**Background**
Small server and network cabinets need mains outlets at the front, where technicians plug in equipment. We want a 1U, 19-inch rack power strip with surge protection. We make wiring accessories. Our moulding presses take pieces up to about 150 mm long, and wiring and soldering are done by hand.

**Goals**
- Six CEE 7/3 sockets, fed by a C13 cord into a C14 inlet at the back: 230 V, 10 A in all.
- One front switch that cuts both poles and shows when the sockets are live. A passing hand or hanging cord must not work it.
- Surge protection between all three conductors, with a front sign that it is alive. When it wears out, the sockets stay live and nothing overheats.
- Sockets last 5,000 insertions, take 75 N of push, release a plug under 54 N, and each contact holds a 3.8 mm gauge pin with 2 N.

**Constraints**
- IEC 60297: panel 482.6 mm wide and at most 43.65 mm high, M6 fixings 465.1 mm apart; everything behind the panel passes a 450 mm opening.
- At most 60 mm deep from the panel's front, cord aside.
- At most 0.75 kg, since one person holds it while driving the screws.
- Withstands 1,500 V AC between mains and earth.
- An M4 point for the rack's bonding lead. Undoing it must not disturb the sockets' earth.
- Dry indoor cabinets.
- 30,000 a year, at a factory cost of at most 18 euros.

# The design

**What the brief fixes**

The rack gives me 450 mm between the posts and 43.65 mm of height. A CEE 7/3 well is 39 ±1 mm across, so six of them take most of the width. The mechanical load is a plug pushed with 75 N or pulled with 54 N; for the rack fixings, the socket nearest one end is the worst place. The worst electrical case is 10 A through a single socket.

**A row of small modules in one long body**

One moulded front would be over 400 mm long, far beyond our presses. I make the front as a row of modules, none wider than 45 mm, that slide into a long body from its ends. The six sockets then share one pair of moulds, which also serves the cost target.

For the body I compare folded steel with extruded aluminium. A 1 mm steel U of this size weighs about 134 mm² × 434 mm × 7.85 g/cm³ = 0.46 kg, before it has any rails. The 6063-T6 extrusion has about 198 mm² of section and weighs 0.23 kg with its rails. The strip comes to 0.63 kg, so steel would take it to about 0.86 kg and over the limit.

The extrusion also gives me a rail on each side wall for nothing. Each is 5.6 mm square and runs in a groove of every module, so it takes push and pull. Its 2.8 mm bore takes the end screws. Powder coat of up to 0.1 mm a side and 0.3 mm of extruder's tolerance would take a 43.5 mm body to 44.0 mm, 0.35 mm over the limit, so body and ears are 43.1 mm high. The body has 1.1 mm sides and is sawn to 434 mm. The row measures 433.3 mm, which leaves 0.7 mm of end play.

A bent 1.5 mm steel ear closes each end and bolts to the rack. It is symmetrical about mid-height, so one die makes both. A 54 N pull at the end socket puts 45 N on the nearer ear. With 15 mm from rack screw to leg and, at the leg's two screw holes, a section modulus of 35.5 × 1.5²/6 = 13.3 mm³, the steel sees 51 MPa; a 75 N push brings it to 70 MPa at most. DC01 yields at 140 MPa or more.

**Why the sockets are turned**

The earth clip's tips need grooves that reach 22.4 mm from the socket's centre. A module has 20.25 mm upward and 21.4 mm sideways, so neither an upright nor a level pin line fits. At 45 degrees the grooves run into the corners. The turn also puts the live and neutral tails 21.5 mm apart in height, with earth between, so three straight bars join all six sockets without crossing.

**The depth, from front to back**

The well is 17.5 mm deep and pins are 19 mm long, so their tips reach 36.5 mm. The contact's base starts at 37.1 mm. Behind it come the socket back, to 39.4 mm, and the bars, from 40 to 41 mm. The solder tails end at 41.6 mm. I leave 3.0 mm to the back wall and line the wall with 0.4 mm PC film. With a 1.4 mm wall the body is 46 mm deep.

The inlet reaches 24 mm into the body. Behind a socket it would need over 68 mm in all with its flange, beyond the 60 allowed, so it goes behind a plain plate at the right. The plain bay at the left holds the earth stud.

**Contacts**

Pin contacts are 0.6 mm phosphor bronze. Two leaves, 3.4 mm apart when free, grip each pin 11.7 mm behind the well's floor, past a Europlug's sleeves. I estimate 5.5 N per leaf on the 3.8 mm gauge and 19 N on a 4.8 mm pin. At a friction of 0.2 the gauge is held with 2 × 5.5 × 0.2 = 2.2 N. That is only 0.2 N over the need, and the first thick pin leaves some set in the leaves. This set must be worked out, and the leaves bent closer together if it takes the margin. The tail is 8.2 mm wide, 4.9 mm², sized for one socket taking the full 10 A.

The earth clip is 0.8 mm brass. Its noses lie 7 mm behind the face. When the plug's front gets there, the pin tips are at 26 mm and still 0.9 mm short of the leaves, so earth makes first.

The bars are 6 × 1 mm brass. The slanted slots leave 1.09 mm on each side, so the current has 2.2 mm² and runs at 4.6 A/mm². A 5 mm bar would leave 1.2 mm² and run at over 8.

The socket front is PC and the back glass-filled PBT, because both hold live metal and must bear 125 °C. Two screws join them round the rails. The front takes a plug's push and the back's skirts take its pull, so the solder carries neither.

**A switch that stays on**

A collar round the rocker would still admit a cord or a plug's corner. I use a clear hinged guard over a bought, lit, two-pole rocker. The rocker stands 6.0 mm proud and the guard has 6.6 mm inside. Two small detents on sprung arms hold it shut, and it opens to 103 degrees.

**Surge protection made for the voltage test**

A varistor straight to earth would conduct during the 1,500 V test. One varistor therefore lies between the poles. Two more run from the poles to a common point, which a 3,000 V gas discharge tube separates from earth; the test peaks at 1,500 × √2 = 2,120 V. Each pole has a current fuse and a 115 °C thermal fuse, taped against the varistors. The green lamp is fed behind all four, so it goes dark while the sockets stay live. The body's rails begin 7.1 mm behind the board. The current fuses stand 8 mm tall and the gas tube 8.5 mm, so both stay within 14.4 mm of mid-height, 0.6 mm short of the rails. The tube's end caps are bare and one is live, with only about 1.5 mm of air to the earthed rail's rounded edge, so the tube must get a shrink sleeve before release. The model doesn't show the sleeve yet. The tube's leads are 10 mm apart. Beside it lie the lamp's reverse-voltage diode and its 100 kΩ resistor, which gives off 230²/100,000 = 0.53 W and is rated for 1 W.

**Making it**

The body is extruded, sawn, milled for the inlet window and two earth holes, and powder coated. Ears, bars, contacts and clips come from progressive dies, so each keeps one thickness. The plates, filler, switch carrier and surge shell are PC-ABS V0, with side cores for the rail grooves. Rocker switch, inlet, lamp, surge parts and fasteners are bought.

Assembly runs in this order:
1. Press the clinch nut and earth stud into the body, slide in the film and stick it down.
2. Load contacts and clip into each socket back and screw on the front.
3. Line up six sockets and solder the three bars.
4. Build the surge and switch modules, wire the row on the bench and slide it in from the right.
5. Draw the inlet's leads through its window, solder them and snap it in. Fit the bonding screw, then the inner earth terminal through the open left bay.
6. Slide in both plates, screw on the ears and test.

**Check against the brief**

- Six sockets, C14 inlet: met. 10 A in all: not met, as nothing keeps the six sockets from drawing more. The sections are sized for 10 A; temperature rise to be tested.
- Switch: met for two poles and a live light. The guard covers it; the detents' hold against a snagging cord is to be tested.
- Surge protection, its lamp and its safe end of life: all parts have their places on the board, but the gas tube still needs its sleeve; to be tested.
- 5,000 insertions: to be tested. Contacts and clips yield locally at the first plug; I estimate over 15,000 after that.
- 75 N push: carried by floor and rails; to be tested.
- Release under 54 N: about (4 × 19 + 2 × 9) × 0.3 = 28 N, even at a friction of 0.3; to be tested, as is the 2 N gauge hold.
- Rack fit: met for the 482.6 mm width, the M6 fixings at 465.1 mm and the 450 mm opening, with 442.8 mm over the end screws' heads. Height: met, with 43.1 + 2 × 0.1 + 0.3 = 43.6 mm at most over coat and tolerance; to be tested on coated pieces, with the modules slid in.
- Depth: met, 50.1 mm to the bonding screw's head.
- Mass: met, 0.63 kg, which leaves 0.12 kg for the breaker.
- 1,500 V: to be tested, once the gas tube has its sleeve.
- Bonding point: met. It has its own screw; the sockets' earth uses a separate stud inside.
- Dry indoor cabinets: met; the unsealed seams open 0.7 mm at most, and IP20 only has to keep out 12.5 mm.
- Cost and volume: not costed, nor is the hand soldering timed for 30,000 a year; both must be worked out against the 18 euros before release. Shared socket moulds, one ear and one bar for all poles serve it; the breaker asked for below adds to it.

Leaving out the breaker was the main trade-off, and I can't keep it. A 16 A wall circuit does not protect the 10 A inlet and six sockets invite more than 10 A, so a 10 A thermal breaker must go between inlet and switch before release. The model doesn't have it yet. The right bay has only 20 mm between its plate and the inlet's tabs; the left bay has 36 mm in front of the earth stud. What has to be worked out is a breaker that fits there with its tabs, its hole in that plate, and its two leads past the switch and clear of the earth terminal. The sockets have no shutters, and the butted seams are not sealed. The open guard also reaches about 9 mm up in front of the unit above. The buyer has yet to say whether the countries of use ask for shutters, and whether that unit leaves the guard room.

design.py (build123d, millimetres) builds the pieces and their assembly, and ends with product, the parts list, where each made piece names the folder of its shop programs. Its other words: bodies: what moves as one, the first standing still; joins: how the copies of a body hold; joints: a tree, each at 0 in the pose drawn; after: joints that move first; holds_by: the pair that keeps a setting, or hand, or load; stops: copies that meet at the end of a range; followers: pushed along until they touch; cables: drawn only; order: each copy with the way it comes from, and how far; show: about six seconds of the product at work; stands: false if it is held, hung or bolted down; mounted: what a wall, door or bench holds; in_place: wound, tied or threaded where it sits; limbs: a latch, tab or flap that bends as part of its piece; yearly: how many are made in a year; spec: the ratings, loads, sizes and flows of such a product; tools: tool points with their payload. Part 1 of 2:

FILE: design.py
"""19-inch 1U power strip: six CEE 7/3 sockets, guarded switch, surge module, C14 inlet."""
import math

from build123d import *


# Housing: x along it, y from the front face back
LENGTH, DEPTH, HEIGHT, SIDE_WALL, BACK_R = 434, 46, 43.1, 1.1, 1.2  # coat and tolerance add up to 0.5 to the height
FLUTES, FLUTE_Y, FLUTE_PITCH, FLUTE_R, FLUTE_DEEP = 5, 25.5, 4, 3, 0.25
PORT_Y, PORT_Z, INLET_X, EARTH_X, BOND_Z = 22.5, 17.8, 197, -208, -8
PORT_D, PORT_SLIT, RAIL = 2.8, 1.4, 5.6  # each screw port is also the modules' rail
BACK_WALL, INLET_CUT = 1.4, (20, 27.5, 2)  # with its coat, the 1.5 panel of the inlet's snaps
STUD_Z, STUD_HOLE, CLINCH_HOLE = 7, 4, 5.4  # M4 clinch stud for the earth lead, M4 clinch nut for the bonding screw
LINER = (372, 39.8, 0.4)  # slides in behind the rails, guided by the side walls

# Ears: IEC 60297 rack 19 1U, slots for M6 on the 465.1 x 15.875 pattern
PANEL, EAR_T, EAR_BEND, EAR_R = 482.6, 1.5, 1.5, 3
SLOT_X, SLOT_PITCH, SLOT_L, SLOT_W = 231, 15.875, 14.5, 7
EAR_HOLE = 3.8
EAR_PATH = [((PANEL - LENGTH) / 2, EAR_T / 2), (EAR_T / 2, EAR_T / 2), (EAR_T / 2, DEPTH)]

# Modules: z from the face inward, y down
PLATE_W, CARRIER_W, SHELL_W, FILLER_W, SOCKET_W, SOCKETS = 41.5, 43, 45, 5.5, 42.8, 6  # the row has 0.7 of end play
MODULE_H, SEAM = HEIGHT - 2 * SIDE_WALL - 0.4, 0.3
PLATE_FIELD, SHELL_FIELD, FIELD_DEEP = (37, 37.5), (41.5, 36), 0.4
FACE, DRAFT, PLAY, ROOT_R, CORNER_R = 2, 0.5, 0.2, 0.5, 0.6
GATE_DEEP, GATE_GROOVE = 1, (1.8, 0.4, 0.25)  # groove's width, radius and depth
SHUT_OFF = 3  # lean of the openings in which a mould's halves shut on each other
LEG_T, LEG_W, LEG_END = 1.6, 10, 29
BOSS_D, BOSS_HOLE, SCREW_HOLE = 6, 2.4, 3.2  # for 2.9 thread-forming screws
RAIL_FRONT, RAIL_BACK = PORT_Y - RAIL / 2 - PLAY, PORT_Y + RAIL / 2 + PLAY
RAIL_TIP = PORT_Z - RAIL / 2 - PLAY

# Socket: CEE 7/3 well (39 +-1), guides and pin holes
WELL_D, WELL_DEEP, WELL_DRAFT, TURN = 38.5, 17.5, 0.8, 45
GUIDE_GAP, GUIDE_NOTCH, GUIDE_TOP, GUIDE_R = 34.2, 6.4, 2, 1  # the ledges' round corners pass a CEE 7/16 plug's flanks
PIN_PITCH, PIN_HOLE = 19, 5.5
CLIP_SLOT = (3.8, 14, 22.4)  # width, from, to, behind the face: a groove in floor and wall, whose bottom stops the earth clip's tip
CLIP_SHROUD = 8.2  # width of the wall round it
WELL_WALL, SOCKET_BOSS_X, SOCKET_BOSS_END = 1.5, 16.5, 28.5
SOCKET_BOSS_HOLE = 2.6  # PC takes a wider pilot than PC-ABS
KEEPER_D, KEEPER_SPLIT, PRONG_W = 8.2, 26.3, 2.6
BACK_IN, BACK_T, BACK_W, SEAT = 38, 1.4, 42.6, 0.3  # the contacts' bases clear pins 19 long
BACK_H = MODULE_H - 0.8  # leaves room for its gate's vestige
POCKET, POCKET_R, POCKET_AT, POCKET_WALL, POCKET_STEP = (10.4, 13.6), (0.8, 2), 10.6, 1.3, 12.7
RIB, TAIL_SLOT, TAIL_PLAY = 1.4, 2, 0.3
POST, POST_AT, POST_GAP = 5, 15.3, 0.8
TOWER_D, TOWER_BORE, TOWER_FLOOR = 8.4, 6.2, 1.5
FENCE_Y, FENCE_T, FENCE_H, STAND_OFF = (5.4, 14.9, 18.7), 1.1, 3, 0.6  # the outer two grip a lead of 2.8

# Contact strips: a leg's middle line runs out and forward from the base, a tail sideways and back
CLIP_T, CLIP_W, CLIP_TAPER = 0.8, 4, (2, 13, 3)  # taper: from and to what height, and the tip's width
CLIP_LEG = [(17, CLIP_T / 2), (14.8, 13.6), (17.3, 17), (19.8, 17.5)]  # CEE 7/3: 29 between the noses, spread to 32 by the plug
CLIP_BEND, CLIP_TAIL, CLIP_AT = 0.7, 3.5, RAIL_FRONT + CLIP_T
CONTACT_T, CONTACT_W, CONTACT_TAPER = 0.6, 6, (4.5, 7.5, 4.4)
# The noses close to 3.4 for pins of 4 and 4.8, and lie 11.7 behind the floor, past a CEE 7/16 pin's sleeve
CONTACT_LEG = [(6.15, CONTACT_T / 2), (6.15, 4.2), (1.45, 8.3), (3.2, 10.6)]
CONTACT_BEND, CONTACT_TAIL, CONTACT_AT = 1.2, 5.7, BACK_IN - SEAT
NECK_W, LUG = 8.2, (0.8, 3)  # the tail is this wide, for 10 A, down to its shoulders on the bar; the lug lies under a prong
TAIL_W, TAIL_END, TAIL_BEND = 4, 41.6, 1.5  # bent along the grain, at 1.5 times the legs' radius
CLIP_RELIEF, CONTACT_RELIEF = (1.5, 0.6), (1.1, 0.2)  # beside the tail's root: radius, and depth into the base
BAR_W, BAR_T, BAR_LEAD, BAR_END = 6, 1, 42, 13
BAR_RUN = (SOCKETS - 1) * SOCKET_W
BAR_SLOT, BAR_EYE, BAR_EYES = 1, 2, (-39, -34, BAR_RUN + 10)
BAR_AT = BACK_IN + BACK_T + STAND_OFF
LIVE_OFF = (PIN_PITCH / 2 + CONTACT_TAIL + (CLIP_T - CONTACT_T) / 2) * math.sin(math.radians(TURN))  # the thinner tails lie at one side of their slots
EARTH_OFF = CLIP_TAIL / math.sin(math.radians(TURN))

# Switch and guard
SWITCH_RIM, SWITCH_TILT = (31, 25, 2.2), 8
SWITCH_CUT, SWITCH_DEEP, SWITCH_TAB = (28.5, 22), 17, (0.8, 6.3, 9)
SWITCH_TABS = [(0, -5.5), (0, 5.5), (10, -5.5), (10, 5.5)]
GUARD_W, GUARD_H, GUARD_D, GUARD_T, GUARD_R, GUARD_DRAFT = 36, 40.8, 8, 1.4, 2.5, 1
HINGE_UP, HINGE_OUT, HINGE_HOLE, OPEN = 17.9, 3.2, 2.2, 103
PIVOT_R, PIVOT_X, DETENT = 1, 17.3, (1.3, 0.3, 0.8)  # round pins, and cones
DETENT_DOWN, DETENT_FREE = 15, 10.5
ARM_X, ARM_T, ARM_EYE, HINGE_FREE, SLIT, SUNK = 16.3, 1.2, 1.6, 12.5, 1.2, 0.1
NOTCH_X, NOTCH_W = 15.4, 2.8
WEB_X, WEB_Y, WEB_DEEP = 13, 16.8, 5

# Surge module
LED_UP, LED_D, LED_AT = 12.5, 5, 7
BOARD, BOARD_AT, LED_LEADS = (40, 36, 1.6), 11, 2.54
BOARD_SCREWS = [(16, -13.5), (-16, 13.5)]
BOARD_WIRES, WIRE_HOLE = {"L": (15, -5.5), "N": (-15, -5), "E": (17, 11)}, 1.4
DISC_D, DISC_T, DISC_LEADS, CUTOFF, CUTOFF_LEADS = 12, 5, 7.5, (3, 6.5, 8), 11  # varistors and thermal fuses
PACK_Y, PACK_UP, PACK_HOLE, LEAD_END, TAPE = -2.5, 8.5, 1, 3, (6, 0.2)  # they stand face to face, taped
DISC_X = [i * (DISC_T + CUTOFF[0]) for i in (-1, 0, 1)]
CUTOFF_X = [x / 2 for x in DISC_X[::2]]
FUSE, FUSE_LEADS, FUSE_AT = (8.5, 4, 8), 5.08, [(-8, -12.3), (8, -12.3)]  # current fuses; like the gas tube, they stay clear of the rails
TUBE, RESISTOR, DIODE = (8, 6, 10), (3.2, 9, 12), (2.7, 5.2, 8.5)  # diameter, length, and distance between the leads
TUBE_AT, RESISTOR_AT, DIODE_AT = (8.5, 10.4), (-6.5, 9), (-6.5, 13.2)

# Places along the strip
WIDTHS = [PLATE_W, CARRIER_W, SHELL_W, FILLER_W, *[SOCKET_W] * SOCKETS, PLATE_W]
LEFT_X, SWITCH_X, SHELL_X, FILLER_X, *SOCKET_X, RIGHT_X = [
    sum(WIDTHS[:i]) + w / 2 - sum(WIDTHS) / 2 for i, w in enumerate(WIDTHS)]
BARS = {"N": (-LIVE_OFF, LIVE_OFF), "L": (LIVE_OFF, -LIVE_OFF), "E": (EARTH_OFF, 0)}
MID = HEIGHT / 2
UP = (Align.CENTER, Align.CENTER, Align.MIN)


def level(z):
    return Plane.XY.offset(z)


def slope(height, angle=DRAFT):
    return height * math.tan(math.radians(angle))


def faces_at(builder, z):
    return builder.faces().filter_by(Plane.XY).filter_by_position(Axis.Z, z - 0.01, z + 0.01)


def flat_at(builder, z):
    """The largest face that lies level at this height."""
    return faces_at(builder, z).sort_by(SortBy.AREA)[-1]


def bent(path, t, radius):
    """Section of a strip that is bent along a middle line."""
    with BuildSketch(mode=Mode.PRIVATE) as section:
        with BuildLine():
            FilletPolyline(*path, radius=radius + t / 2)
        trace(line_width=t)
    return section.sketch


def both_legs(leg):
    return [(-x, z) for x, z in reversed(leg)] + leg


def housing_section():
    with BuildSketch(mode=Mode.PRIVATE) as section:
        with Locations((DEPTH / 2, 0)):
            Rectangle(DEPTH, HEIGHT)
        fillet(section.vertices().group_by(Axis.X)[-1], BACK_R)
        with Locations((DEPTH / 2 - BACK_WALL, 0)):
            Rectangle(DEPTH, HEIGHT - 2 * SIDE_WALL, mode=Mode.SUBTRACT)
        with Locations((PORT_Y, 0)):
            with GridLocations(0, 2 * PORT_Z, 1, 2):
                Rectangle(RAIL, RAIL)
        fillet([v for v in section.vertices() if v.X < 1 or abs(v.Y) < MID - 1 and v.X < DEPTH - 1], 0.5)
        with Locations((PORT_Y, 0)):
            Rectangle(PORT_SLIT, 2 * PORT_Z, mode=Mode.SUBTRACT)
            with GridLocations(0, 2 * PORT_Z, 1, 2):
                Circle(PORT_D / 2, mode=Mode.SUBTRACT)
        with Locations((FLUTE_Y + (FLUTES - 1) * FLUTE_PITCH / 2, 0)):
            with GridLocations(FLUTE_PITCH, HEIGHT + 2 * (FLUTE_R - FLUTE_DEEP), FLUTES, 2):
                Circle(FLUTE_R, mode=Mode.SUBTRACT)
        width, radius, deep = GATE_GROOVE
        with Locations((FACE - GATE_DEEP / 2, 0)):  # a groove in each wall clears the vestiges of the modules' gates
            RectangleRounded(width, HEIGHT - 2 * (SIDE_WALL - deep), radius, mode=Mode.SUBTRACT)
    return section.sketch


def make_housing():
    with BuildPart() as housing:
        with BuildSketch(Plane.YZ):
            add(housing_section())
        extrude(amount=LENGTH / 2, both=True)
        with BuildSketch(Plane.XZ.offset(-DEPTH)):
            with Locations((INLET_X, 0)):
                RectangleRounded(*INLET_CUT)
            with Locations((EARTH_X, STUD_Z)):
                Circle(STUD_HOLE / 2)
            with Locations((EARTH_X, BOND_Z)):
                Circle(CLINCH_HOLE / 2)
        extrude(amount=BACK_WALL, mode=Mode.SUBTRACT)
    return housing.part


def make_ear():
    with BuildPart() as ear:
        with BuildSketch():
            add(bent(EAR_PATH, EAR_T, EAR_BEND))
        extrude(amount=HEIGHT / 2, both=True)
        fillet(ear.edges().filter_by(Axis.Y).group_by(Axis.X)[-1], EAR_R)
        fillet(ear.edges().filter_by(Axis.X).group_by(Axis.Y)[-1], BACK_R)
        with BuildSketch(Plane.XZ):
            with Locations((SLOT_X - LENGTH / 2, 0)):
                with GridLocations(0, SLOT_PITCH, 1, 3):
                    SlotOverall(SLOT_L, SLOT_W)
        extrude(amount=-EAR_T, mode=Mode.SUBTRACT)
        with BuildSketch(Plane.YZ):
            with Locations((PORT_Y, PORT_Z), (PORT_Y, -PORT_Z)):
                Circle(EAR_HOLE / 2)
        extrude(amount=EAR_T, mode=Mode.SUBTRACT)
    return ear.part


def make_liner():
    with BuildPart() as liner:
        with BuildSketch():
            RectangleRounded(*LINER[:2], 2)
        extrude(amount=LINER[2])
    return liner.part


def face_plate(width):
    with BuildPart(mode=Mode.PRIVATE) as plate:
        Box(width, MODULE_H, FACE, align=UP)
        chamfer(plate.faces().sort_by(Axis.Z)[0].edges(), SEAM)
    return plate.part


def module(width, field=None, legs=2):
    """A face on legs that are notched for the housing's rails."""
    with BuildPart(mode=Mode.PRIVATE) as body:
        add(face_plate(width))
        with BuildSketch(level(FACE)):
            with GridLocations(width - LEG_T, MODULE_H - LEG_W, legs, 2):
                Rectangle(LEG_T, LEG_W)
        extrude(amount=LEG_END - FACE, taper=DRAFT)
        roots = flat_at(body, FACE).edges().filter_by_position(Axis.X, SEAM - width / 2, width / 2 - SEAM)
        fillet(roots.filter_by_position(Axis.Y, -RAIL_TIP - 2, RAIL_TIP + 2), ROOT_R)
        with Locations(level(PORT_Y)):
            with GridLocations(0, 2 * RAIL_TIP + LEG_W, 1, 2):
                Box(width, LEG_W, RAIL_BACK - RAIL_FRONT, mode=Mode.SUBTRACT)
        if field:
            Box(*field, FIELD_DEEP, align=UP, mode=Mode.SUBTRACT)
    return body.part


def boss(height, hole=BOSS_HOLE):
    with BuildPart(mode=Mode.PRIVATE) as post:
        Cone(BOSS_D / 2, BOSS_D / 2 - slope(height), height, align=UP)
        Cone(hole / 2 - slope(height), hole / 2, height, align=UP, mode=Mode.SUBTRACT)
    return post.part


def is_boss_root(edge):
    return edge.geom_type == GeomType.CIRCLE and math.isclose(edge.radius, BOSS_D / 2, abs_tol=0.01)


def new_corners(builder):
    """The upright edges along which the last feature meets those before it."""
    return [edge for edge in builder.edges(Select.NEW) if edge.bounding_box().size.Z > FACE]


def make_plate():
    return module(PLATE_W, PLATE_FIELD)


def make_filler():
    return module(FILLER_W, legs=1)


def make_surge_shell():
    with BuildPart() as shell:
        add(module(SHELL_W, SHELL_FIELD))
        with Locations((0, -LED_UP)):
            Hole(LED_D / 2 + 0.1)
        with Locations(*[(x, y, FACE) for x, y in BOARD_SCREWS]):
            add(boss(BOARD_AT - FACE))
        fillet(flat_at(shell, FACE).edges().filter_by(is_boss_root), ROOT_R)
    return shell.part


def make_surge_board():
    with BuildPart() as board:
        with BuildSketch():
            Rectangle(*BOARD[:2])
            with Locations(*BOARD_SCREWS):
                Circle(SCREW_HOLE / 2, mode=Mode.SUBTRACT)
            with Locations(*BOARD_WIRES.values()):
                Circle(WIRE_HOLE / 2, mode=Mode.SUBTRACT)
            with Locations((-LED_LEADS / 2, -LED_UP), (LED_LEADS / 2, -LED_UP)):
                Circle(0.45, mode=Mode.SUBTRACT)
            for places, leads in (DISC_X, DISC_LEADS), (CUTOFF_X, CUTOFF_LEADS):
                with Locations(*[(x, PACK_Y + s * leads / 2) for x in places for s in (-1, 1)]):
                    Circle(PACK_HOLE / 2, mode=Mode.SUBTRACT)
            for (x, y), leads in [*[(at, FUSE_LEADS) for at in FUSE_AT], (TUBE_AT, TUBE[2]), (RESISTOR_AT, RESISTOR[2]), (DIODE_AT, DIODE[2])]:
                with Locations((x - leads / 2, y), (x + leads / 2, y)):
                    Circle(PACK_HOLE / 2, mode=Mode.SUBTRACT)
        extrude(amount=BOARD[2])
    return board.part


def side_places(y, z):
    """Places just inside both walls' outer faces, pointing outward."""
    return [Location((s * (ARM_X - SUNK), y, z), (0, s * 90, 0)) for s in (-1, 1)]


def make_switch_carrier():
    """Two walls flank the switch; their slit ends spring, and carry the guard's pivots and detents."""
    top, bottom = -HINGE_UP - ARM_EYE, DETENT_DOWN + ARM_EYE
    with BuildPart() as carrier:
        add(module(CARRIER_W))
        with BuildSketch():
            Rectangle(SWITCH_CUT[1], SWITCH_CUT[0] + 0.2)
            for start, free in (top - SLIT, HINGE_FREE), (bottom - DETENT_FREE, DETENT_FREE):
                with Locations((ARM_T / 2 - ARM_X, start), (ARM_X - ARM_T / 2, start)):
                    Rectangle(ARM_T + 2 * SLIT, free + SLIT, align=(Align.CENTER, Align.MIN))
        extrude(amount=FACE, mode=Mode.SUBTRACT)
        with BuildSketch(level(FACE)) as webs:  # they carry a push on the switch past the slits to the legs
            RectangleRounded(2 * WEB_X + RIB, 2 * WEB_Y + RIB, CORNER_R + RIB)
            with GridLocations(CARRIER_W - LEG_T, 0, 2, 1):
                Rectangle(LEG_T, MODULE_H - LEG_W)
            with Locations((ARM_T / 2 - ARM_X, top), (ARM_X - ARM_T / 2, top)):  # deeper behind the hinge
                Rectangle(ARM_T, bottom - DETENT_FREE - top, align=(Align.CENTER, Align.MIN))
            with Locations((0, top + HINGE_FREE + RIB / 2), (0, bottom - DETENT_FREE - RIB / 2)):
                Rectangle(CARRIER_W - LEG_T, RIB)
            fillet(webs.vertices().filter_by_position(Axis.Y, -HINGE_FREE, HINGE_FREE), CORNER_R)
            RectangleRounded(2 * WEB_X - RIB, 2 * WEB_Y - RIB, CORNER_R, mode=Mode.SUBTRACT)
        extrude(amount=WEB_DEEP, taper=DRAFT)
        cells = [face for face in faces_at(carrier, FACE) if abs(face.center().Y) < 1 and face.bounding_box().size.Y < 2 * WEB_Y]
        fillet([edge for cell in cells for edge in cell.outer_wire().edges()], ROOT_R)
        with BuildSketch() as walls:
            with Locations((0, (top + bottom) / 2)):
                with GridLocations(2 * ARM_X - ARM_T, 0, 2, 1):
                    Rectangle(ARM_T, bottom - top)
        extrude(amount=FACE)
        extrude(walls.sketch, amount=-HINGE_OUT - ARM_EYE, taper=DRAFT)
        with Locations(*side_places(-HINGE_UP, -HINGE_OUT)):
            Cylinder(PIVOT_R, PIVOT_X - ARM_X + SUNK, align=UP)
        with BuildSketch(Plane.XZ.offset(HINGE_UP)):  # lead-in for fitting; the rear half, which holds the guard, stays square
            with Locations((PIVOT_X, -HINGE_OUT)):
                Polygon((0, 0), (-PIVOT_R, -PIVOT_R), (0, -PIVOT_R), align=None)
            mirror(about=Plane.YZ)
        extrude(amount=PIVOT_R, both=True, mode=Mode.SUBTRACT)
        with Locations(*side_places(DETENT_DOWN, -HINGE_OUT)):
            Cone(*DETENT, align=UP)
    return carrier.part


def guard_outside():
    with BuildPart(mode=Mode.PRIVATE) as block:
        with BuildSketch():
            RectangleRounded(GUARD_W, GUARD_H, GUARD_R)
        extrude(amount=GUARD_D, taper=GUARD_DRAFT)
        fillet(block.faces().sort_by(Axis.Z)[-1].edges(), 0.8)
    return block.part


def guard_holes(reach):
    with BuildPart(mode=Mode.PRIVATE) as holes:
        with Locations(*side_places(HINGE_UP, HINGE_OUT), *side_places(-DETENT_DOWN, HINGE_OUT)):
            Cylinder(HINGE_HOLE / 2, reach, align=UP)
    return holes.part


def guard_notches():
    with BuildPart(mode=Mode.PRIVATE) as notches:
        with BuildSketch():  # they pass the carrier's walls
            with Locations((0, GUARD_H / 2)):
                with GridLocations(2 * NOTCH_X, 0, 2, 1):
                    Rectangle(NOTCH_W, 2 * GUARD_R)
        extrude(amount=HINGE_OUT + GUARD_R, taper=SHUT_OFF)
    return notches.part


def make_guard():
    inner, top = GUARD_W - 2 * GUARD_T, GUARD_H / 2
    with BuildPart() as guard:
        add(guard_outside())
        with BuildSketch():
            RectangleRounded(inner, GUARD_H - 2 * GUARD_T, GUARD_R - GUARD_T)
        extrude(amount=GUARD_D - GUARD_T, taper=GUARD_DRAFT, mode=Mode.SUBTRACT)
        fillet(flat_at(guard, GUARD_D - GUARD_T).edges(), ROOT_R)
        add(guard_notches(), mode=Mode.SUBTRACT)
        with BuildSketch(Plane.YZ):  # the heel clears the carrier as it swings
            Polygon((HINGE_UP, 0), (top, 0), (top, GUARD_T), align=None)
        extrude(amount=GUARD_W, both=True, mode=Mode.SUBTRACT)
        add(guard_holes(3), mode=Mode.SUBTRACT)
    return guard.part


def well(wall, depth):
    """The well between its guide ledges, or the outside of a wall round it."""
    with BuildPart(mode=Mode.PRIVATE) as room:
        Cone(WELL_D / 2 + wall, WELL_D / 2 + wall - slope(depth, WELL_DRAFT), depth, align=UP)
        if not wall:
            fillet(flat_at(room, depth).edges(), ROOT_R)
        with BuildSketch(level(GUIDE_TOP + wall).rotated((0, 0, TURN))):
            with GridLocations(GUIDE_GAP + 2 * wall + 12, GUIDE_NOTCH + 2 * wall + 12, 2, 2):
                RectangleRounded(12, 12, GUIDE_R)
        extrude(amount=depth, taper=-WELL_DRAFT, mode=Mode.SUBTRACT)
    return room.part


def clip_grooves():
    """Room for the earth clip's legs, whose tips lie behind the face."""
    width, inner, outer = CLIP_SLOT
    with BuildPart(mode=Mode.PRIVATE) as grooves:
        for turn in TURN, TURN + 180:
            for z in FACE, RAIL_FRONT:
                lean = slope(z - FACE, SHUT_OFF)
                with BuildSketch(level(z).rotated((0, 0, turn))):
                    with Locations((0, inner - lean)):
                        Rectangle(width + 2 * lean, outer + slope(z - FACE) - inner + lean, align=(Align.CENTER, Align.MIN))
            loft(ruled=True)
    return grooves.part


def keeper():
    """A tube behind a pin hole; its two prongs pass between the contact's legs and hold its base against the plug's pull."""
    tall, split_at = CONTACT_AT - CONTACT_T - RAIL_FRONT, KEEPER_SPLIT - RAIL_FRONT
    with BuildPart(mode=Mode.PRIVATE) as tube:
        Cone(KEEPER_D / 2, KEEPER_D / 2 - slope(tall), tall, align=UP)
        Cone(PIN_HOLE / 2, PIN_HOLE / 2 + slope(tall), tall, align=UP, mode=Mode.SUBTRACT)
        with BuildSketch(level(split_at)):
            with GridLocations(0, PRONG_W + KEEPER_D, 1, 2):
                Rectangle(KEEPER_D, KEEPER_D)
        extrude(amount=tall - split_at, taper=-DRAFT, mode=Mode.SUBTRACT)
    return tube.part

def make_socket_front():
    with BuildPart() as front:
        add(well(WELL_WALL, RAIL_FRONT))
        with BuildSketch(level(FACE)):  # the wall is flattened to pass the housing
            Rectangle(SOCKET_W, MODULE_H)
        extrude(amount=RAIL_FRONT, taper=DRAFT, mode=Mode.INTERSECT)
        add(face_plate(SOCKET_W))
        with BuildSketch(level(FACE).rotated((0, 0, TURN))):
            Rectangle(CLIP_SHROUD, 2 * (CLIP_SLOT[2] + WELL_WALL))
        extrude(amount=RAIL_FRONT - FACE, taper=DRAFT)
        add(well(0, WELL_DEEP), mode=Mode.SUBTRACT)
        add(clip_grooves(), mode=Mode.SUBTRACT)
        with Locations((-SOCKET_BOSS_X, 0, RAIL_FRONT), (SOCKET_BOSS_X, 0, RAIL_FRONT)):
            add(boss(SOCKET_BOSS_END - RAIL_FRONT, SOCKET_BOSS_HOLE))
        fillet(flat_at(front, RAIL_FRONT).edges().filter_by(is_boss_root), ROOT_R)
        with Locations(level(RAIL_FRONT).rotated((0, 0, TURN))):
            with GridLocations(PIN_PITCH, 0, 2, 1):
                Hole(PIN_HOLE / 2, RAIL_FRONT - WELL_DEEP)
                add(keeper())
    return front.part


def pockets(wall=0):
    """Both contacts' pockets, or the outside of a wall round them."""
    with BuildSketch(mode=Mode.PRIVATE) as outline:
        with GridLocations(2 * POCKET_AT, 0, 2, 1):
            Rectangle(POCKET[0] + 2 * wall, POCKET[1] + 2 * wall)
        fillet([v for v in outline.vertices() if abs(v.X) < POCKET_AT], POCKET_R[0] + wall)
        fillet([v for v in outline.vertices() if abs(v.X) > POCKET_AT], POCKET_R[1] + wall)
    return outline.sketch

def make_socket_back():
    """z runs forward from the plate's inner face."""
    turned, tall, tower = Plane.XY.rotated((0, 0, -TURN)), BACK_IN - RAIL_FRONT, BACK_IN - SOCKET_BOSS_END
    bore = BACK_T + tower - TOWER_FLOOR
    with BuildPart() as back:
        with Locations((0, 0, -BACK_T)):
            Box(BACK_W, BACK_H, BACK_T, align=UP)
        with BuildSketch():  # skirts that bear behind the rails
            with GridLocations(0, BACK_H - LEG_T, 1, 2):
                Rectangle(BACK_W, LEG_T)
        extrude(amount=BACK_IN - RAIL_BACK, taper=DRAFT)
        with BuildSketch(turned):  # rib that holds the earth clip's middle to the floor and lets its base flex
            Rectangle(2 * POCKET_AT - POCKET[0] - POCKET_WALL, RIB)
        extrude(amount=BACK_IN - CLIP_AT, taper=DRAFT)
        for angle in 0, 90:  # cross-shaped posts that catch the base's ends when a tip is pushed
            with BuildSketch(turned):
                with GridLocations(0, 2 * POST_AT, 1, 2):
                    Rectangle(POST, RIB, rotation=angle)
            extrude(amount=BACK_IN - CLIP_AT - POST_GAP, taper=DRAFT)
        fillet(new_corners(back), CORNER_R)
        with BuildSketch(turned):
            add(pockets(POCKET_WALL))
        extrude(amount=tall, taper=DRAFT)
        fillet(new_corners(back), CORNER_R)
        with BuildSketch(turned):
            add(pockets())
        extrude(amount=tall, taper=-DRAFT, mode=Mode.SUBTRACT)
        with BuildSketch(turned.offset(BACK_IN - RAIL_BACK)):  # the pockets' outer ends pass behind the rails
            with GridLocations(2 * POCKET_STEP + POCKET[0], 0, 2, 1):
                Rectangle(POCKET[0], 2 * POCKET_AT)
        extrude(amount=RAIL_BACK - RAIL_FRONT, taper=-DRAFT, mode=Mode.SUBTRACT)
        with GridLocations(2 * SOCKET_BOSS_X, 0, 2, 1):  # screw towers
            Cone(TOWER_D / 2, TOWER_D / 2 - slope(tower), tower, align=UP)
            with Locations((0, 0, -BACK_T)):
                Cone(TOWER_BORE / 2 + slope(bore), TOWER_BORE / 2, bore, align=UP, mode=Mode.SUBTRACT)
            Hole(SCREW_HOLE / 2)
        fillet(faces_at(back, 0).edges().filter_by_position(Axis.X, SEAM - BACK_W / 2, BACK_W / 2 - SEAM), ROOT_R)
        with BuildSketch(turned):  # seat under the middle of each contact, whose base flexes with its legs
            Rectangle(PIN_PITCH + CONTACT_W, PRONG_W)
        extrude(amount=SEAT)
        with BuildSketch(level(-BACK_T)):  # fences between the bars, and channels for the supply leads
            with Locations(*[(0, s * y) for y in FENCE_Y for s in (-1, 1)]):
                Rectangle(BACK_W, FENCE_T)
        extrude(amount=-FENCE_H)
        fillet(faces_at(back, -BACK_T).edges().filter_by(Axis.X).sort_by(Axis.Y)[1:-1], ROOT_R)
        with BuildSketch(turned.offset(-BACK_T)):  # slots for the three tails
            with GridLocations(PIN_PITCH + 2 * CONTACT_TAIL + CONTACT_T + 2 * TAIL_PLAY - TAIL_SLOT, 0, 2, 1):
                Rectangle(TAIL_SLOT, NECK_W + 2 * PLAY)
            with Locations((CLIP_TAIL, CLIP_TAIL)):
                Rectangle(CLIP_T + 2 * PLAY, TAIL_W + 2 * PLAY)
        extrude(amount=BACK_T + ROOT_R, both=True, mode=Mode.SUBTRACT)
        with BuildSketch(level(-BACK_T)):  # sills hold the bars off the plate, well away from the solder joints
            with GridLocations(BACK_W - FENCE_T, 0, 2, 1):
                Rectangle(FENCE_T, 2 * FENCE_Y[1])
        extrude(amount=-STAND_OFF)
    return back.part


def tail_path(t, offset, depth, end=TAIL_END):
    return [(0, t / 2), (offset, t / 2), (offset, depth - end)]


def spring_contact(leg, t, width, taper, radius, tail, tail_y, relief, neck=TAIL_W):
    """Two sprung, tapered legs on a base, with a solder tail to the rear."""
    (low, high, tip), (r, deep) = taper, relief
    with BuildPart(mode=Mode.PRIVATE) as contact:
        with BuildSketch(Plane.YZ):
            add(bent(both_legs(leg), t, radius))
        extrude(amount=width / 2, both=True)
        with BuildSketch(Plane.XZ):
            Polygon(*both_legs([(width / 2, 0), (width / 2, low), (tip / 2, high), (tip / 2, 2 * high)]), align=None)
        extrude(amount=WELL_D, both=True, mode=Mode.INTERSECT)
        with BuildSketch(Plane.XZ.offset(-tail_y)):
            add(bent(tail, t, TAIL_BEND * radius))
        extrude(amount=TAIL_W / 2, both=True)
        with BuildSketch(Plane.XZ.offset(-tail_y)):  # round reliefs blend the tail into the base, which flexes with every plug
            add(bent(tail, t, TAIL_BEND * radius))
            with Locations((width / 2, 0)):
                Rectangle(r - deep, width, align=(Align.MIN, Align.CENTER), mode=Mode.INTERSECT)
        extrude(amount=neck / 2 + r, both=True)
        with Locations((width / 2 + r - deep, tail_y)):
            with GridLocations(0, neck + 2 * r, 1, 2):
                Cylinder(r, 2 * (radius + t), mode=Mode.SUBTRACT)
    return contact.part


def make_pin_contact():
    tail = tail_path(CONTACT_T, CONTACT_TAIL, CONTACT_AT)
    with BuildPart() as contact:
        add(spring_contact(CONTACT_LEG, CONTACT_T, CONTACT_W, CONTACT_TAPER, CONTACT_BEND, tail, 0, CONTACT_RELIEF, NECK_W))
        with BuildSketch(Plane.XZ):
            add(bent(tail_path(CONTACT_T, CONTACT_TAIL, CONTACT_AT, BAR_AT), CONTACT_T, TAIL_BEND * CONTACT_BEND))
        extrude(amount=NECK_W / 2, both=True)
        with Locations((-CONTACT_W / 2, 0)):
            Box(*LUG, CONTACT_T, align=(Align.MAX, Align.CENTER, Align.MIN))
    return contact.part


def make_earth_clip():
    tail = tail_path(CLIP_T, CLIP_TAIL, CLIP_AT)
    return spring_contact(CLIP_LEG, CLIP_T, CLIP_W, CLIP_TAPER, CLIP_BEND, tail, CLIP_TAIL, CLIP_RELIEF)


def make_bus_bar():
    """The origin is the first socket's slot."""
    with BuildPart() as bar:
        with BuildSketch():
            with Locations((-BAR_LEAD, 0)):
                Rectangle(BAR_LEAD + BAR_RUN + BAR_END, BAR_W, align=(Align.MIN, Align.CENTER))
            with Locations(*[(i * SOCKET_W, 0) for i in range(SOCKETS)]):
                SlotCenterToCenter(TAIL_W, BAR_SLOT, rotation=-TURN, mode=Mode.SUBTRACT)
            with Locations(*[(x, 0) for x in BAR_EYES]):
                Circle(BAR_EYE / 2, mode=Mode.SUBTRACT)
        extrude(amount=BAR_T)
    return bar.part


# Bought parts
INLET_FLANGE, INLET_PANEL, INLET_BODY, INLET_TAB = (31, 24, 3), 1.5, 16, (0.8, 6.3, 8)
INLET_PINS = {"L": (-7, -2), "N": (7, -2), "E": (0, 2)}  # IEC 60320 C14
WASHER_T = 1
STAR_T, RING_T, BARREL_D, BARREL_AT, BARREL_L = 0.5, 0.75, 3.3, 6.2, 4.8


def make_inlet():
    height, width, radius = INLET_CUT
    with BuildPart() as inlet:
        with BuildSketch():
            RectangleRounded(*INLET_FLANGE[:2], 2)
        extrude(amount=INLET_FLANGE[2])
        with BuildSketch():
            RectangleRounded(width - 0.4, height - 0.4, radius + 0.3)
        extrude(amount=-INLET_BODY)
        with BuildSketch(level(INLET_FLANGE[2])):
            Polygon((-12.3, -8.3), (12.3, -8.3), (12.3, 3.3), (7.3, 8.3), (-7.3, 8.3), (-12.3, 3.3), align=None)
        extrude(amount=-16.5, mode=Mode.SUBTRACT)
        for pole, (x, y) in INLET_PINS.items():  # earth makes first
            with Locations((x, y, -INLET_BODY)):
                Box(2, 4, 17.5 if pole == "E" else 14.5, align=UP)
            with Locations((x, y, -INLET_BODY - INLET_TAB[2])):
                Box(*INLET_TAB, align=UP)
        with BuildSketch(Plane.XZ):  # snaps
            with Locations((width / 2, -INLET_PANEL)):
                Polygon((-0.5, 0), (-0.5, -6.9), (1, 0), align=None)
            mirror(about=Plane.YZ)
        extrude(amount=4, both=True)
    return inlet.part


def make_switch_body():
    length, width = SWITCH_CUT
    with BuildPart() as body:
        Box(*SWITCH_RIM, align=UP)
        fillet(body.edges().filter_by(Axis.Z), 1)
        chamfer(body.faces().sort_by(Axis.Z)[-1].edges(), 0.5)
        with Locations((0, 0, -SWITCH_DEEP)):
            Box(length - 0.3, width - 0.3, SWITCH_DEEP, align=UP)
        with BuildSketch(Plane.XZ):  # snaps, sprung out behind the carrier's face
            with Locations((length / 2, -FACE)):
                Polygon((-0.2, 0), (-0.2, -9), (0.6, -0.3), (0.1, 0), align=None)
            mirror(about=Plane.YZ)
        extrude(amount=5, both=True)
        with Locations((0, 0, -5.6)):
            Box(length - 2.3, width - 1.7, 10, align=UP, mode=Mode.SUBTRACT)
        with Locations(Location((0, 0, SWITCH_RIM[2] / 2), (90, 0, 0))):
            Cylinder(0.65, width - 0.8, mode=Mode.SUBTRACT)
        with Locations(*[(x, y, -SWITCH_DEEP - SWITCH_TAB[2]) for x, y in SWITCH_TABS]):
            Box(*SWITCH_TAB, align=UP)
    return body.part


def make_switch_rocker():
    r = SWITCH_CUT[0] / 2 - 1.3
    end = 1.4 + r * math.tan(math.radians(SWITCH_TILT))
    pivot = Plane(Pos(0, 0, SWITCH_RIM[2] / 2) * Rot(0, -SWITCH_TILT, 0) * Rot(90, 0, 0))
    with BuildPart() as rocker:
        with BuildSketch(pivot):
            Circle(r)
            Polygon((0, 1.4), (-r, end), (-r, -2), (r, -2), (r, end), align=None, mode=Mode.INTERSECT)
        extrude(amount=SWITCH_CUT[1] / 2 - 1, both=True)
        with Locations(pivot):
            Cylinder(0.6, SWITCH_CUT[1] - 0.9)
    return rocker.part


def make_led():
    with BuildPart() as led:
        Cylinder(LED_D / 2, 8.6, align=UP)
        fillet(led.edges().sort_by(Axis.Z)[-1], LED_D / 2 - 0.1)
        Cylinder(2.9, 1, align=UP)
        with Locations((-LED_LEADS / 2, 0, -7), (LED_LEADS / 2, 0, -7)):
            Box(0.5, 0.5, 7, align=UP)
    return led.part


def make_led_spacer():
    with BuildPart() as spacer:
        Cylinder(3, BOARD_AT - LED_AT, align=UP)
        Hole(1.6)
    return spacer.part


def make_varistor():
    with BuildPart() as varistor:
        with Locations((0, 0, PACK_UP)):
            Cylinder(DISC_D / 2, DISC_T, rotation=(0, 90, 0))
        fillet(varistor.edges().filter_by(GeomType.CIRCLE), 1)
        with Locations((0, -DISC_LEADS / 2, -LEAD_END), (0, DISC_LEADS / 2, -LEAD_END)):
            Cylinder(0.4, LEAD_END + PACK_UP, align=UP)
    return varistor.part


def make_thermal_fuse():
    """Its leads are formed apart, to keep the board's mains gaps."""
    with BuildPart() as fuse:
        with Locations((0, 0, PACK_UP)):
            Box(*CUTOFF)
        with BuildSketch(Plane.YZ):
            add(bent([(2, PACK_UP), (2, 3.5), (CUTOFF_LEADS / 2, 1.5), (CUTOFF_LEADS / 2, -LEAD_END)], 0.6, 0.6))
            mirror(about=Plane.YZ)
        extrude(amount=0.3, both=True)
    return fuse.part


def make_current_fuse():
    with BuildPart() as fuse:
        Box(*FUSE, align=UP)
        with Locations((-FUSE_LEADS / 2, 0, -LEAD_END), (FUSE_LEADS / 2, 0, -LEAD_END)):
            Cylinder(0.3, LEAD_END, align=UP)
    return fuse.part


def axial_part(d, length, leads):
    """It lies just off the board, on leads that are bent down through it."""
    up = d / 2 + 0.5
    with BuildPart(mode=Mode.PRIVATE) as part:
        with Locations((0, 0, up)):
            Cylinder(d / 2, length, rotation=(0, 90, 0))
        with BuildSketch(Plane.XZ):
            add(bent([(-leads / 2, -LEAD_END), (-leads / 2, up), (leads / 2, up), (leads / 2, -LEAD_END)], 0.6, 0.6))
        extrude(amount=0.3, both=True)
    return part.part


def make_gas_tube():
    return axial_part(*TUBE)


def make_resistor():
    return axial_part(*RESISTOR)


def make_diode():
    return axial_part(*DIODE)


def make_pack_tape():
    length, (width, t) = DISC_X[-1] - DISC_X[0] + DISC_T, TAPE
    with BuildPart() as tape:
        with BuildSketch(level(PACK_UP)):
            RectangleRounded(length + 2 * t, DISC_D + 2 * t, 1 + t)
            RectangleRounded(length, DISC_D, 1, mode=Mode.SUBTRACT)
        extrude(amount=width / 2, both=True)
    return tape.part


def pan_screw(d, length, head_d, head_h, point):
    with BuildPart(mode=Mode.PRIVATE) as screw:
        Cylinder(head_d / 2, head_h, align=UP)
        fillet(screw.edges().sort_by(Axis.Z)[-1], head_h / 2)
        with Locations((0, 0, -length)):
            Cylinder(d / 2, length, align=UP)
        chamfer(screw.edges().sort_by(Axis.Z)[0], point)
        with Locations(Pos(0, 0, head_h), Location((0, 0, head_h), (0, 0, 90))):
            Box(d, d / 4, head_h, mode=Mode.SUBTRACT)
    return screw.part


def make_end_screw():
    return pan_screw(3.5, 13, 6.6, 2.9, 1.2)


def make_module_screw():
    return pan_screw(2.9, 9.5, 5.5, 2.4, 1)


def make_earth_screw():
    return pan_screw(4, 8, 8, 3.1, 0.45)


def make_clinch_nut():
    with BuildPart() as nut:
        Cylinder(3.95, 2, align=UP)
        with Locations((0, 0, -0.9)):
            Cylinder(CLINCH_HOLE / 2, 0.9, align=UP)
        Hole(2)
    return nut.part


def make_earth_stud():
    with BuildPart() as stud:
        Cylinder(STUD_HOLE / 2, 8, align=UP)
        chamfer(stud.edges().sort_by(Axis.Z)[-1], 0.45)
    return stud.part


def make_washer():
    with BuildPart() as washer:
        Cylinder(6, WASHER_T, align=UP)
        Hole(2.15)
    return washer.part


def make_toothed_washer():
    with BuildPart() as washer:
        Cylinder(4, STAR_T, align=UP)
        with PolarLocations(4, 10):
            Box(1.6, 0.8, 2, mode=Mode.SUBTRACT)
        Hole(2.15)
    return washer.part


def make_ring_terminal():
    with BuildPart() as terminal:
        with BuildSketch():
            Circle(4)
            Rectangle(BARREL_AT + 0.6, 2.8, align=(Align.MIN, Align.CENTER))
            Circle(2.15, mode=Mode.SUBTRACT)
        extrude(amount=RING_T)
        with BuildSketch(Plane.YZ.offset(BARREL_AT)):
            with Locations((0, BARREL_D / 2)):
                Circle(BARREL_D / 2)
                Circle(BARREL_D / 2 - RING_T, mode=Mode.SUBTRACT)
        extrude(amount=BARREL_L)
    return terminal.part


def make_terminal_sleeve():
    with BuildPart() as sleeve:
        with BuildSketch(Plane.YZ.offset(BARREL_AT + 0.8)):
            with Locations((0, BARREL_D / 2)):
                Circle(2.15)
                Circle(BARREL_D / 2 + 0.03, mode=Mode.SUBTRACT)
        extrude(amount=10)
    return sleeve.part


def make_nut():
    with BuildPart() as nut:
        with BuildSketch():
            RegularPolygon(3.5, 6, major_radius=False)
        extrude(amount=3.2)
        Hole(2)
    return nut.part


def inward(x, depth=0, up=0):
    """A place whose z points to the rear."""
    return Location((x, depth, MID + up), (-90, 0, 0))


def outward(x, depth=0, up=0):
    """A place whose z points to the front."""
    return Location((x, depth, MID + up), (90, 0, 0))


INSIDE = DEPTH - BACK_WALL
SWITCH_PLACE = outward(SWITCH_X) * Rot(0, 0, 90)
INLET_PLACE = inward(INLET_X, DEPTH) * Rot(0, 0, -90)
RING_PLACE = outward(EARTH_X, INSIDE - STAR_T, STUD_Z)
PACK_PLACE = inward(SHELL_X, BOARD_AT + BOARD[2], -PACK_Y)
BOARD_PLACE = inward(SHELL_X, BOARD_AT + BOARD[2])
ENDS = [Location((LENGTH / 2, 0, MID)), Location((-LENGTH / 2, 0, MID), (0, 180, 0))]

if __name__ == "__main__":
    ear, plate, bar = make_ear(), make_plate(), make_bus_bar()
    front, back, clip, contact = make_socket_front(), make_socket_back(), make_earth_clip(), make_pin_contact()
    end_screw, screw, varistor, cutoff = make_end_screw(), make_module_screw(), make_varistor(), make_thermal_fuse()
    fuse = make_current_fuse()
    assembly = Compound(children=[
        Location((0, 0, MID)) * make_housing(),  # Housing-1
        outward(0, INSIDE) * make_liner(),  # Liner-1
        *[end * ear for end in ENDS],  # Ear
        *[end * Location((EAR_T, PORT_Y, z), (0, 90, 0)) * end_screw for end in ENDS for z in (PORT_Z, -PORT_Z)],  # End screw
        *[inward(x) * plate for x in (RIGHT_X, LEFT_X)],  # Plate
        inward(FILLER_X) * make_filler(),  # Filler-1
        inward(SWITCH_X) * make_switch_carrier(),  # Switch carrier-1
        SWITCH_PLACE * make_switch_body(),  # Switch body-1
        SWITCH_PLACE * make_switch_rocker(),  # Switch rocker-1
        outward(SWITCH_X) * make_guard(),  # Guard-1
        inward(SHELL_X) * make_surge_shell(),  # Surge shell-1
        inward(SHELL_X, BOARD_AT) * make_surge_board(),  # Surge board-1
        outward(SHELL_X, LED_AT, LED_UP) * make_led(),  # LED-1
        outward(SHELL_X, BOARD_AT, LED_UP) * make_led_spacer(),  # LED spacer-1
        *[PACK_PLACE * Pos(x, 0) * varistor for x in DISC_X],  # Varistor
        *[PACK_PLACE * Pos(x, 0) * cutoff for x in CUTOFF_X],  # Thermal fuse
        PACK_PLACE * make_pack_tape(),  # Pack tape-1
        *[BOARD_PLACE * Pos(at) * fuse for at in FUSE_AT],  # Current fuse
        BOARD_PLACE * Pos(TUBE_AT) * make_gas_tube(),  # Gas tube-1
        BOARD_PLACE * Pos(RESISTOR_AT) * make_resistor(),  # Resistor-1
        BOARD_PLACE * Pos(DIODE_AT) * make_diode(),  # Diode-1
        *[inward(SHELL_X, BOARD_AT + BOARD[2]) * Pos(at) * screw for at in BOARD_SCREWS],  # Board screw
        *[inward(x) * front for x in SOCKET_X],  # Socket front
        *[outward(x, BACK_IN) * back for x in SOCKET_X],  # Socket back
        *[outward(x, CLIP_AT) * Rot(0, 0, -TURN) * clip for x in SOCKET_X],  # Earth clip
        *[outward(x, CONTACT_AT) * Rot(0, 0, a - TURN) * Pos(PIN_PITCH / 2, 0) * contact for x in SOCKET_X for a in (180, 0)],  # Pin contact
        *[inward(x + s * SOCKET_BOSS_X, SOCKET_BOSS_END + TOWER_FLOOR) * screw for x in SOCKET_X for s in (-1, 1)],  # Socket screw
        *[inward(SOCKET_X[0] + x, BAR_AT, up) * bar for x, up in BARS.values()],  # Bus bar
        INLET_PLACE * make_inlet(),  # Inlet-1
        inward(EARTH_X, DEPTH + WASHER_T, BOND_Z) * make_earth_screw(),  # Earth screw-1
        inward(EARTH_X, DEPTH, BOND_Z) * make_washer(),  # Earth washer-1
        outward(EARTH_X, INSIDE, BOND_Z) * make_clinch_nut(),  # Clinch nut-1
        outward(EARTH_X, DEPTH, STUD_Z) * make_earth_stud(),  # Earth stud-1
        outward(EARTH_X, INSIDE, STUD_Z) * make_toothed_washer(),  # Toothed washer-1
        RING_PLACE * make_ring_terminal(),  # Ring terminal-1
        RING_PLACE * make_terminal_sleeve(),  # Terminal sleeve-1
        RING_PLACE * Pos(0, 0, RING_T) * make_nut(),  # Earth nut-1
    ])

# Wiring: sized for 10 A in all; the strip has no overload breaker yet, and a 10 A one must go between inlet and switch before release
FRONT, REAR, LEFT, RIGHT = (0, -1, 0), (0, 1, 0), (-1, 0, 0), (1, 0, 0)
BROWN, BLUE, GREEN = "brown plastic", "blue plastic", "green plastic"

def wire(colour, start, leaves, via, end, arrives, d=2.8):
    """via: (x, y, height over the middle, heading) of each point on the way."""
    points = [(start, leaves), *[((x, y, MID + up), way) for x, y, up, way in via], (end, arrives)]
    return {"d": d, "finish": colour, "through": [["frame", list(at), list(way)] for at, way in points]}


def inlet_tab(pole):
    return (INLET_PLACE * Pos(*INLET_PINS[pole], 2 - INLET_BODY - INLET_TAB[2])).position


def switch_tab(i):
    return (SWITCH_PLACE * Pos(*SWITCH_TABS[i], 1 - SWITCH_DEEP - SWITCH_TAB[2])).position


def bar_eye(pole, i):
    return SOCKET_X[0] + BARS[pole][0] + BAR_EYES[i], BAR_AT + BAR_T / 2, MID + BARS[pole][1]


def board_pad(pole):
    return SHELL_X + BOARD_WIRES[pole][0], BOARD_AT + BOARD[2], MID - BOARD_WIRES[pole][1]


def in_channel(side):
    """Between the outer fences of the socket backs, above (1) or below (-1) the bars."""
    y, up = BACK_IN + BACK_T + FENCE_H / 2, side * (FENCE_Y[1] + FENCE_Y[2]) / 2
    return [(x, y, up, LEFT) for x in (RIGHT_X - 19, *SOCKET_X[::-2], SHELL_X - 15)]


BARREL_MOUTH = (RING_PLACE * Pos(BARREL_AT + BARREL_L, 0, BARREL_D / 2)).position
WIRES = [  # 1.5 mm2, and 1 mm2 to the surge board; hooked, soldered and sleeved at the tabs, or crimped
    wire(BLUE, inlet_tab("N"), LEFT, [(INLET_X - 14, 33, 12, REAR), *in_channel(1), (SWITCH_X, 39, 8, (-1, -1, -1))], switch_tab(1), FRONT),
    wire(BROWN, inlet_tab("L"), LEFT, [(INLET_X - 14, 33, -12, REAR), *in_channel(-1), (SWITCH_X + 10, 35, -9, (0, -1, 2))], switch_tab(0), FRONT),
    wire(GREEN, inlet_tab("E"), LEFT, [(INLET_X - 14, 32, 2, REAR), (RIGHT_X - 20, 42.4, 0, LEFT)], bar_eye("E", 2), (-1, -1, 0)),
    wire(GREEN, bar_eye("E", 0), (-1, 1, 0), [(SHELL_X, 42.4, 0, LEFT), (SWITCH_X - 10, 42.4, 0, LEFT)], BARREL_MOUTH, LEFT),
    wire(BLUE, switch_tab(3), REAR, [(SWITCH_X + 8, 33, 12, RIGHT), (SHELL_X - 8, 34, LIVE_OFF, RIGHT)], bar_eye("N", 0), REAR),
    wire(BROWN, switch_tab(2), REAR, [(SWITCH_X + 18, 32, 2, (2, 0, -1)), (SHELL_X + 12, 34, -LIVE_OFF, RIGHT)], bar_eye("L", 0), REAR),
    wire(BROWN, board_pad("L"), REAR, [(SHELL_X + 19, 26, 0, (1, 2, -2))], bar_eye("L", 1), REAR, 2.4),
    wire(BLUE, board_pad("N"), REAR, [(SHELL_X - 14, 26, 5, REAR), (SHELL_X - 4, 31, 5, RIGHT)], bar_eye("N", 1), REAR, 2.4),
    wire(GREEN, board_pad("E"), REAR, [(SHELL_X + 15, 27, -6, (0, 2, 1))], bar_eye("E", 1), REAR, 2.4),
]


def copies(name, first, last):
    return [f"{name}-{i}" for i in range(first, last + 1)]


def put(names, way, travel):
    return {"put": names, "from": list(way), "travel": travel}


def moulded(folder, material="PC-ABS V0"):
    return {"folder": folder, "material": material, "finish": "#2c2c30 plastic"}


SWITCH = "lit rocker switch 31 x 25, cut-out 28.5 x 22, 2-pole, 16 A, 230 V"
RING = "crimp ring terminal M4, red, 0.5-1.5 mm2"
BOARD_PARTS = [*copies("Current fuse", 1, 2), "Gas tube-1", "Resistor-1", "Diode-1"]
DETENTS = {"left detent": ARM_T / 2 - ARM_X, "right detent": ARM_X - ARM_T / 2}
DETENT_ROOT = DETENT_DOWN + ARM_EYE - DETENT_FREE
EACH = range(1, SOCKETS + 1)
product = {
    "name": "1U rack power strip with surge protection",
    "yearly": 30000,

    "pieces": {
        "Housing": {"folder": "housing", "material": "aluminium 6063-T6", "finish": "#26262a paint"},
        "Ear": {"folder": "ear", "material": "steel DC01", "finish": "#303034 paint"},
        "Liner": {"folder": "liner", "material": "PC V0", "finish": "white plastic"},
        "Plate": moulded("plate"),
        "Filler": moulded("filler"),
        "Switch carrier": moulded("switch_carrier"),
        "Surge shell": moulded("surge_shell"),
        "Socket front": moulded("socket_front", "PC V0"),  # front and back hold the live contacts, and bear 125 C
        "Socket back": moulded("socket_back", "PBT-GF30 V0"),
        "Guard": {"folder": "guard", "material": "PC", "finish": "clear"},
        "Earth clip": {"folder": "earth_clip", "material": "brass C260", "finish": "brass"},
        "Pin contact": {"folder": "pin_contact", "material": "phosphor bronze", "finish": "phosphor bronze"},
        "Bus bar": {"folder": "bus_bar", "material": "brass C260", "finish": "brass"},
        "Surge board": {"folder": "surge_board", "material": "FR4", "finish": "green plastic"},
        "LED": {"bought": "LED 5 mm green, leads cut to 7", "material": "epoxy", "finish": "#14522d plastic", "grams": 0.3},
        "LED spacer": {"bought": "round spacer M3 x 4, bore 3.2, outside 6, nylon", "material": "pa6", "finish": "natural white nylon", "grams": 0.09},
        "Varistor": {"bought": "disc varistor 10D471K, 300 V AC", "material": "ceramic", "finish": "blue plastic", "grams": 1.5},
        "Thermal fuse": {"bought": "radial thermal fuse 115 C, 5 A, 250 V", "material": "bakelite", "finish": "black plastic", "grams": 0.4},
        "Current fuse": {"bought": "radial fuse 8.5 x 4 x 8, slow, 5 A, 250 V", "material": "pa66", "finish": "black plastic", "grams": 0.6},
        "Gas tube": {"bought": "gas discharge tube 3000 V, 8 x 6, axial leads", "material": "ceramic", "finish": "white plastic", "grams": 1},
        "Resistor": {"bought": "film resistor 100 kohm, 1 W, 9 x 3.2, axial leads", "material": "ceramic", "finish": "blue plastic", "grams": 0.3},
        "Diode": {"bought": "diode 1N4007, axial leads", "material": "epoxy", "finish": "black plastic", "grams": 0.3},
        "Pack tape": {"bought": "self-adhesive glass-cloth tape, 6 wide", "material": "fabric", "finish": "white plastic", "grams": 0.1},
        "Switch body": {"bought": SWITCH, "material": "pa66", "finish": "black plastic", "grams": 11.2},
        "Switch rocker": {"bought": SWITCH, "material": "pc", "finish": "red plastic", "grams": 3.8},
        "Inlet": {"bought": "IEC appliance inlet C14, 10 A, snap-in, 1.5 mm panel", "material": "pa6", "finish": "black plastic", "grams": 11},
        "End screw": {"bought": "TAPPING 3.5x13", "finish": "blackened steel"},
        "Socket screw": {"bought": "TAPPING 2.9x9.5"},
        "Board screw": {"bought": "TAPPING 2.9x9.5"},
        "Earth screw": {"bought": "ISO7045 M4x8"},
        "Clinch nut": {"bought": "CLINCH M4"},
        "Earth stud": {"bought": "STUD M4x8"},
        "Earth nut": {"bought": "ISO4032 M4"},
        "Earth washer": {"bought": "large or penny washer ISO7093 M4, 12 x 1, zinc steel", "material": "mild steel", "finish": "zinc steel", "grams": 0.8},
        "Toothed washer": {"bought": "toothed lock washer DIN 6797 A M4", "material": "spring steel", "finish": "zinc steel", "grams": 0.1},
        "Ring terminal": {"bought": RING, "material": "copper, tinned", "finish": "tinned", "grams": 0.56},
        "Terminal sleeve": {"bought": RING, "material": "pvc", "finish": "red plastic", "grams": 0.08},
    },
    "bodies": {"frame": ["Housing-1"], "guard": ["Guard-1"], "rocker": ["Switch rocker-1"]},
    "joins": [
        ["Liner-1", "Housing-1", "glue"],
        ["Clinch nut-1", "Housing-1", "press"],
        ["Earth stud-1", "Housing-1", "press"],
        ["Inlet-1", "Housing-1", "snap"],
        ["Switch body-1", "Switch carrier-1", "snap"],
        ["Guard-1", "Switch carrier-1", "snap"],  # sprung over its pivots, on which it still turns
        *[[name, "Surge board-1", "solder"] for name in ["LED-1", *copies("Varistor", 1, 3), *copies("Thermal fuse", 1, 2), *BOARD_PARTS]],
        ["Pack tape-1", "Varistor-1", "glue"],
        ["Pack tape-1", "Varistor-3", "glue"],
        *[[f"Pin contact-{i}", f"Bus bar-{2 - i % 2}", "solder"] for i in range(1, 2 * SOCKETS + 1)],
        *[[f"Earth clip-{i}", "Bus bar-3", "solder"] for i in EACH],
    ],
    "joints": [
        {"name": "guard", "type": "hinge", "on": "frame", "moves": "guard", "at": [SWITCH_X, -HINGE_OUT, MID + HINGE_UP],
         "axis": LEFT, "range": [0, OPEN], "holds_by": "hand"},  # it falls back, and the detents hold it shut
        {"name": "rocker", "type": "hinge", "on": "frame", "moves": "rocker", "at": [SWITCH_X, -SWITCH_RIM[2] / 2, MID],
         "axis": LEFT, "range": [0, 2 * SWITCH_TILT], "after": {"guard": OPEN}, "holds_by": ["Switch rocker-1", "Switch body-1"]},
    ],
    "stops": [{"joint": "guard", "at": 0, "between": ["Guard-1", "Switch carrier-1"]},
              {"joint": "guard", "at": OPEN, "between": ["Guard-1", "Housing-1"]}],
    "limbs": [{"name": name, "of": "Switch carrier-1", "range": [0, 5],
               "box": [[x - ARM_T - 0.3, DETENT_ROOT, -GUARD_D], [x + ARM_T + 0.3, DETENT_ROOT + DETENT_FREE + 0.5, FACE + 0.1]],
               "at": [SWITCH_X + x, 0, MID - DETENT_ROOT], "axis": [0, math.copysign(1, x), 0]} for name, x in DETENTS.items()],
    "followers": [{"joint": name, "between": [name, "Guard-1"], "toward": -1} for name in DETENTS],
    "cables": WIRES,
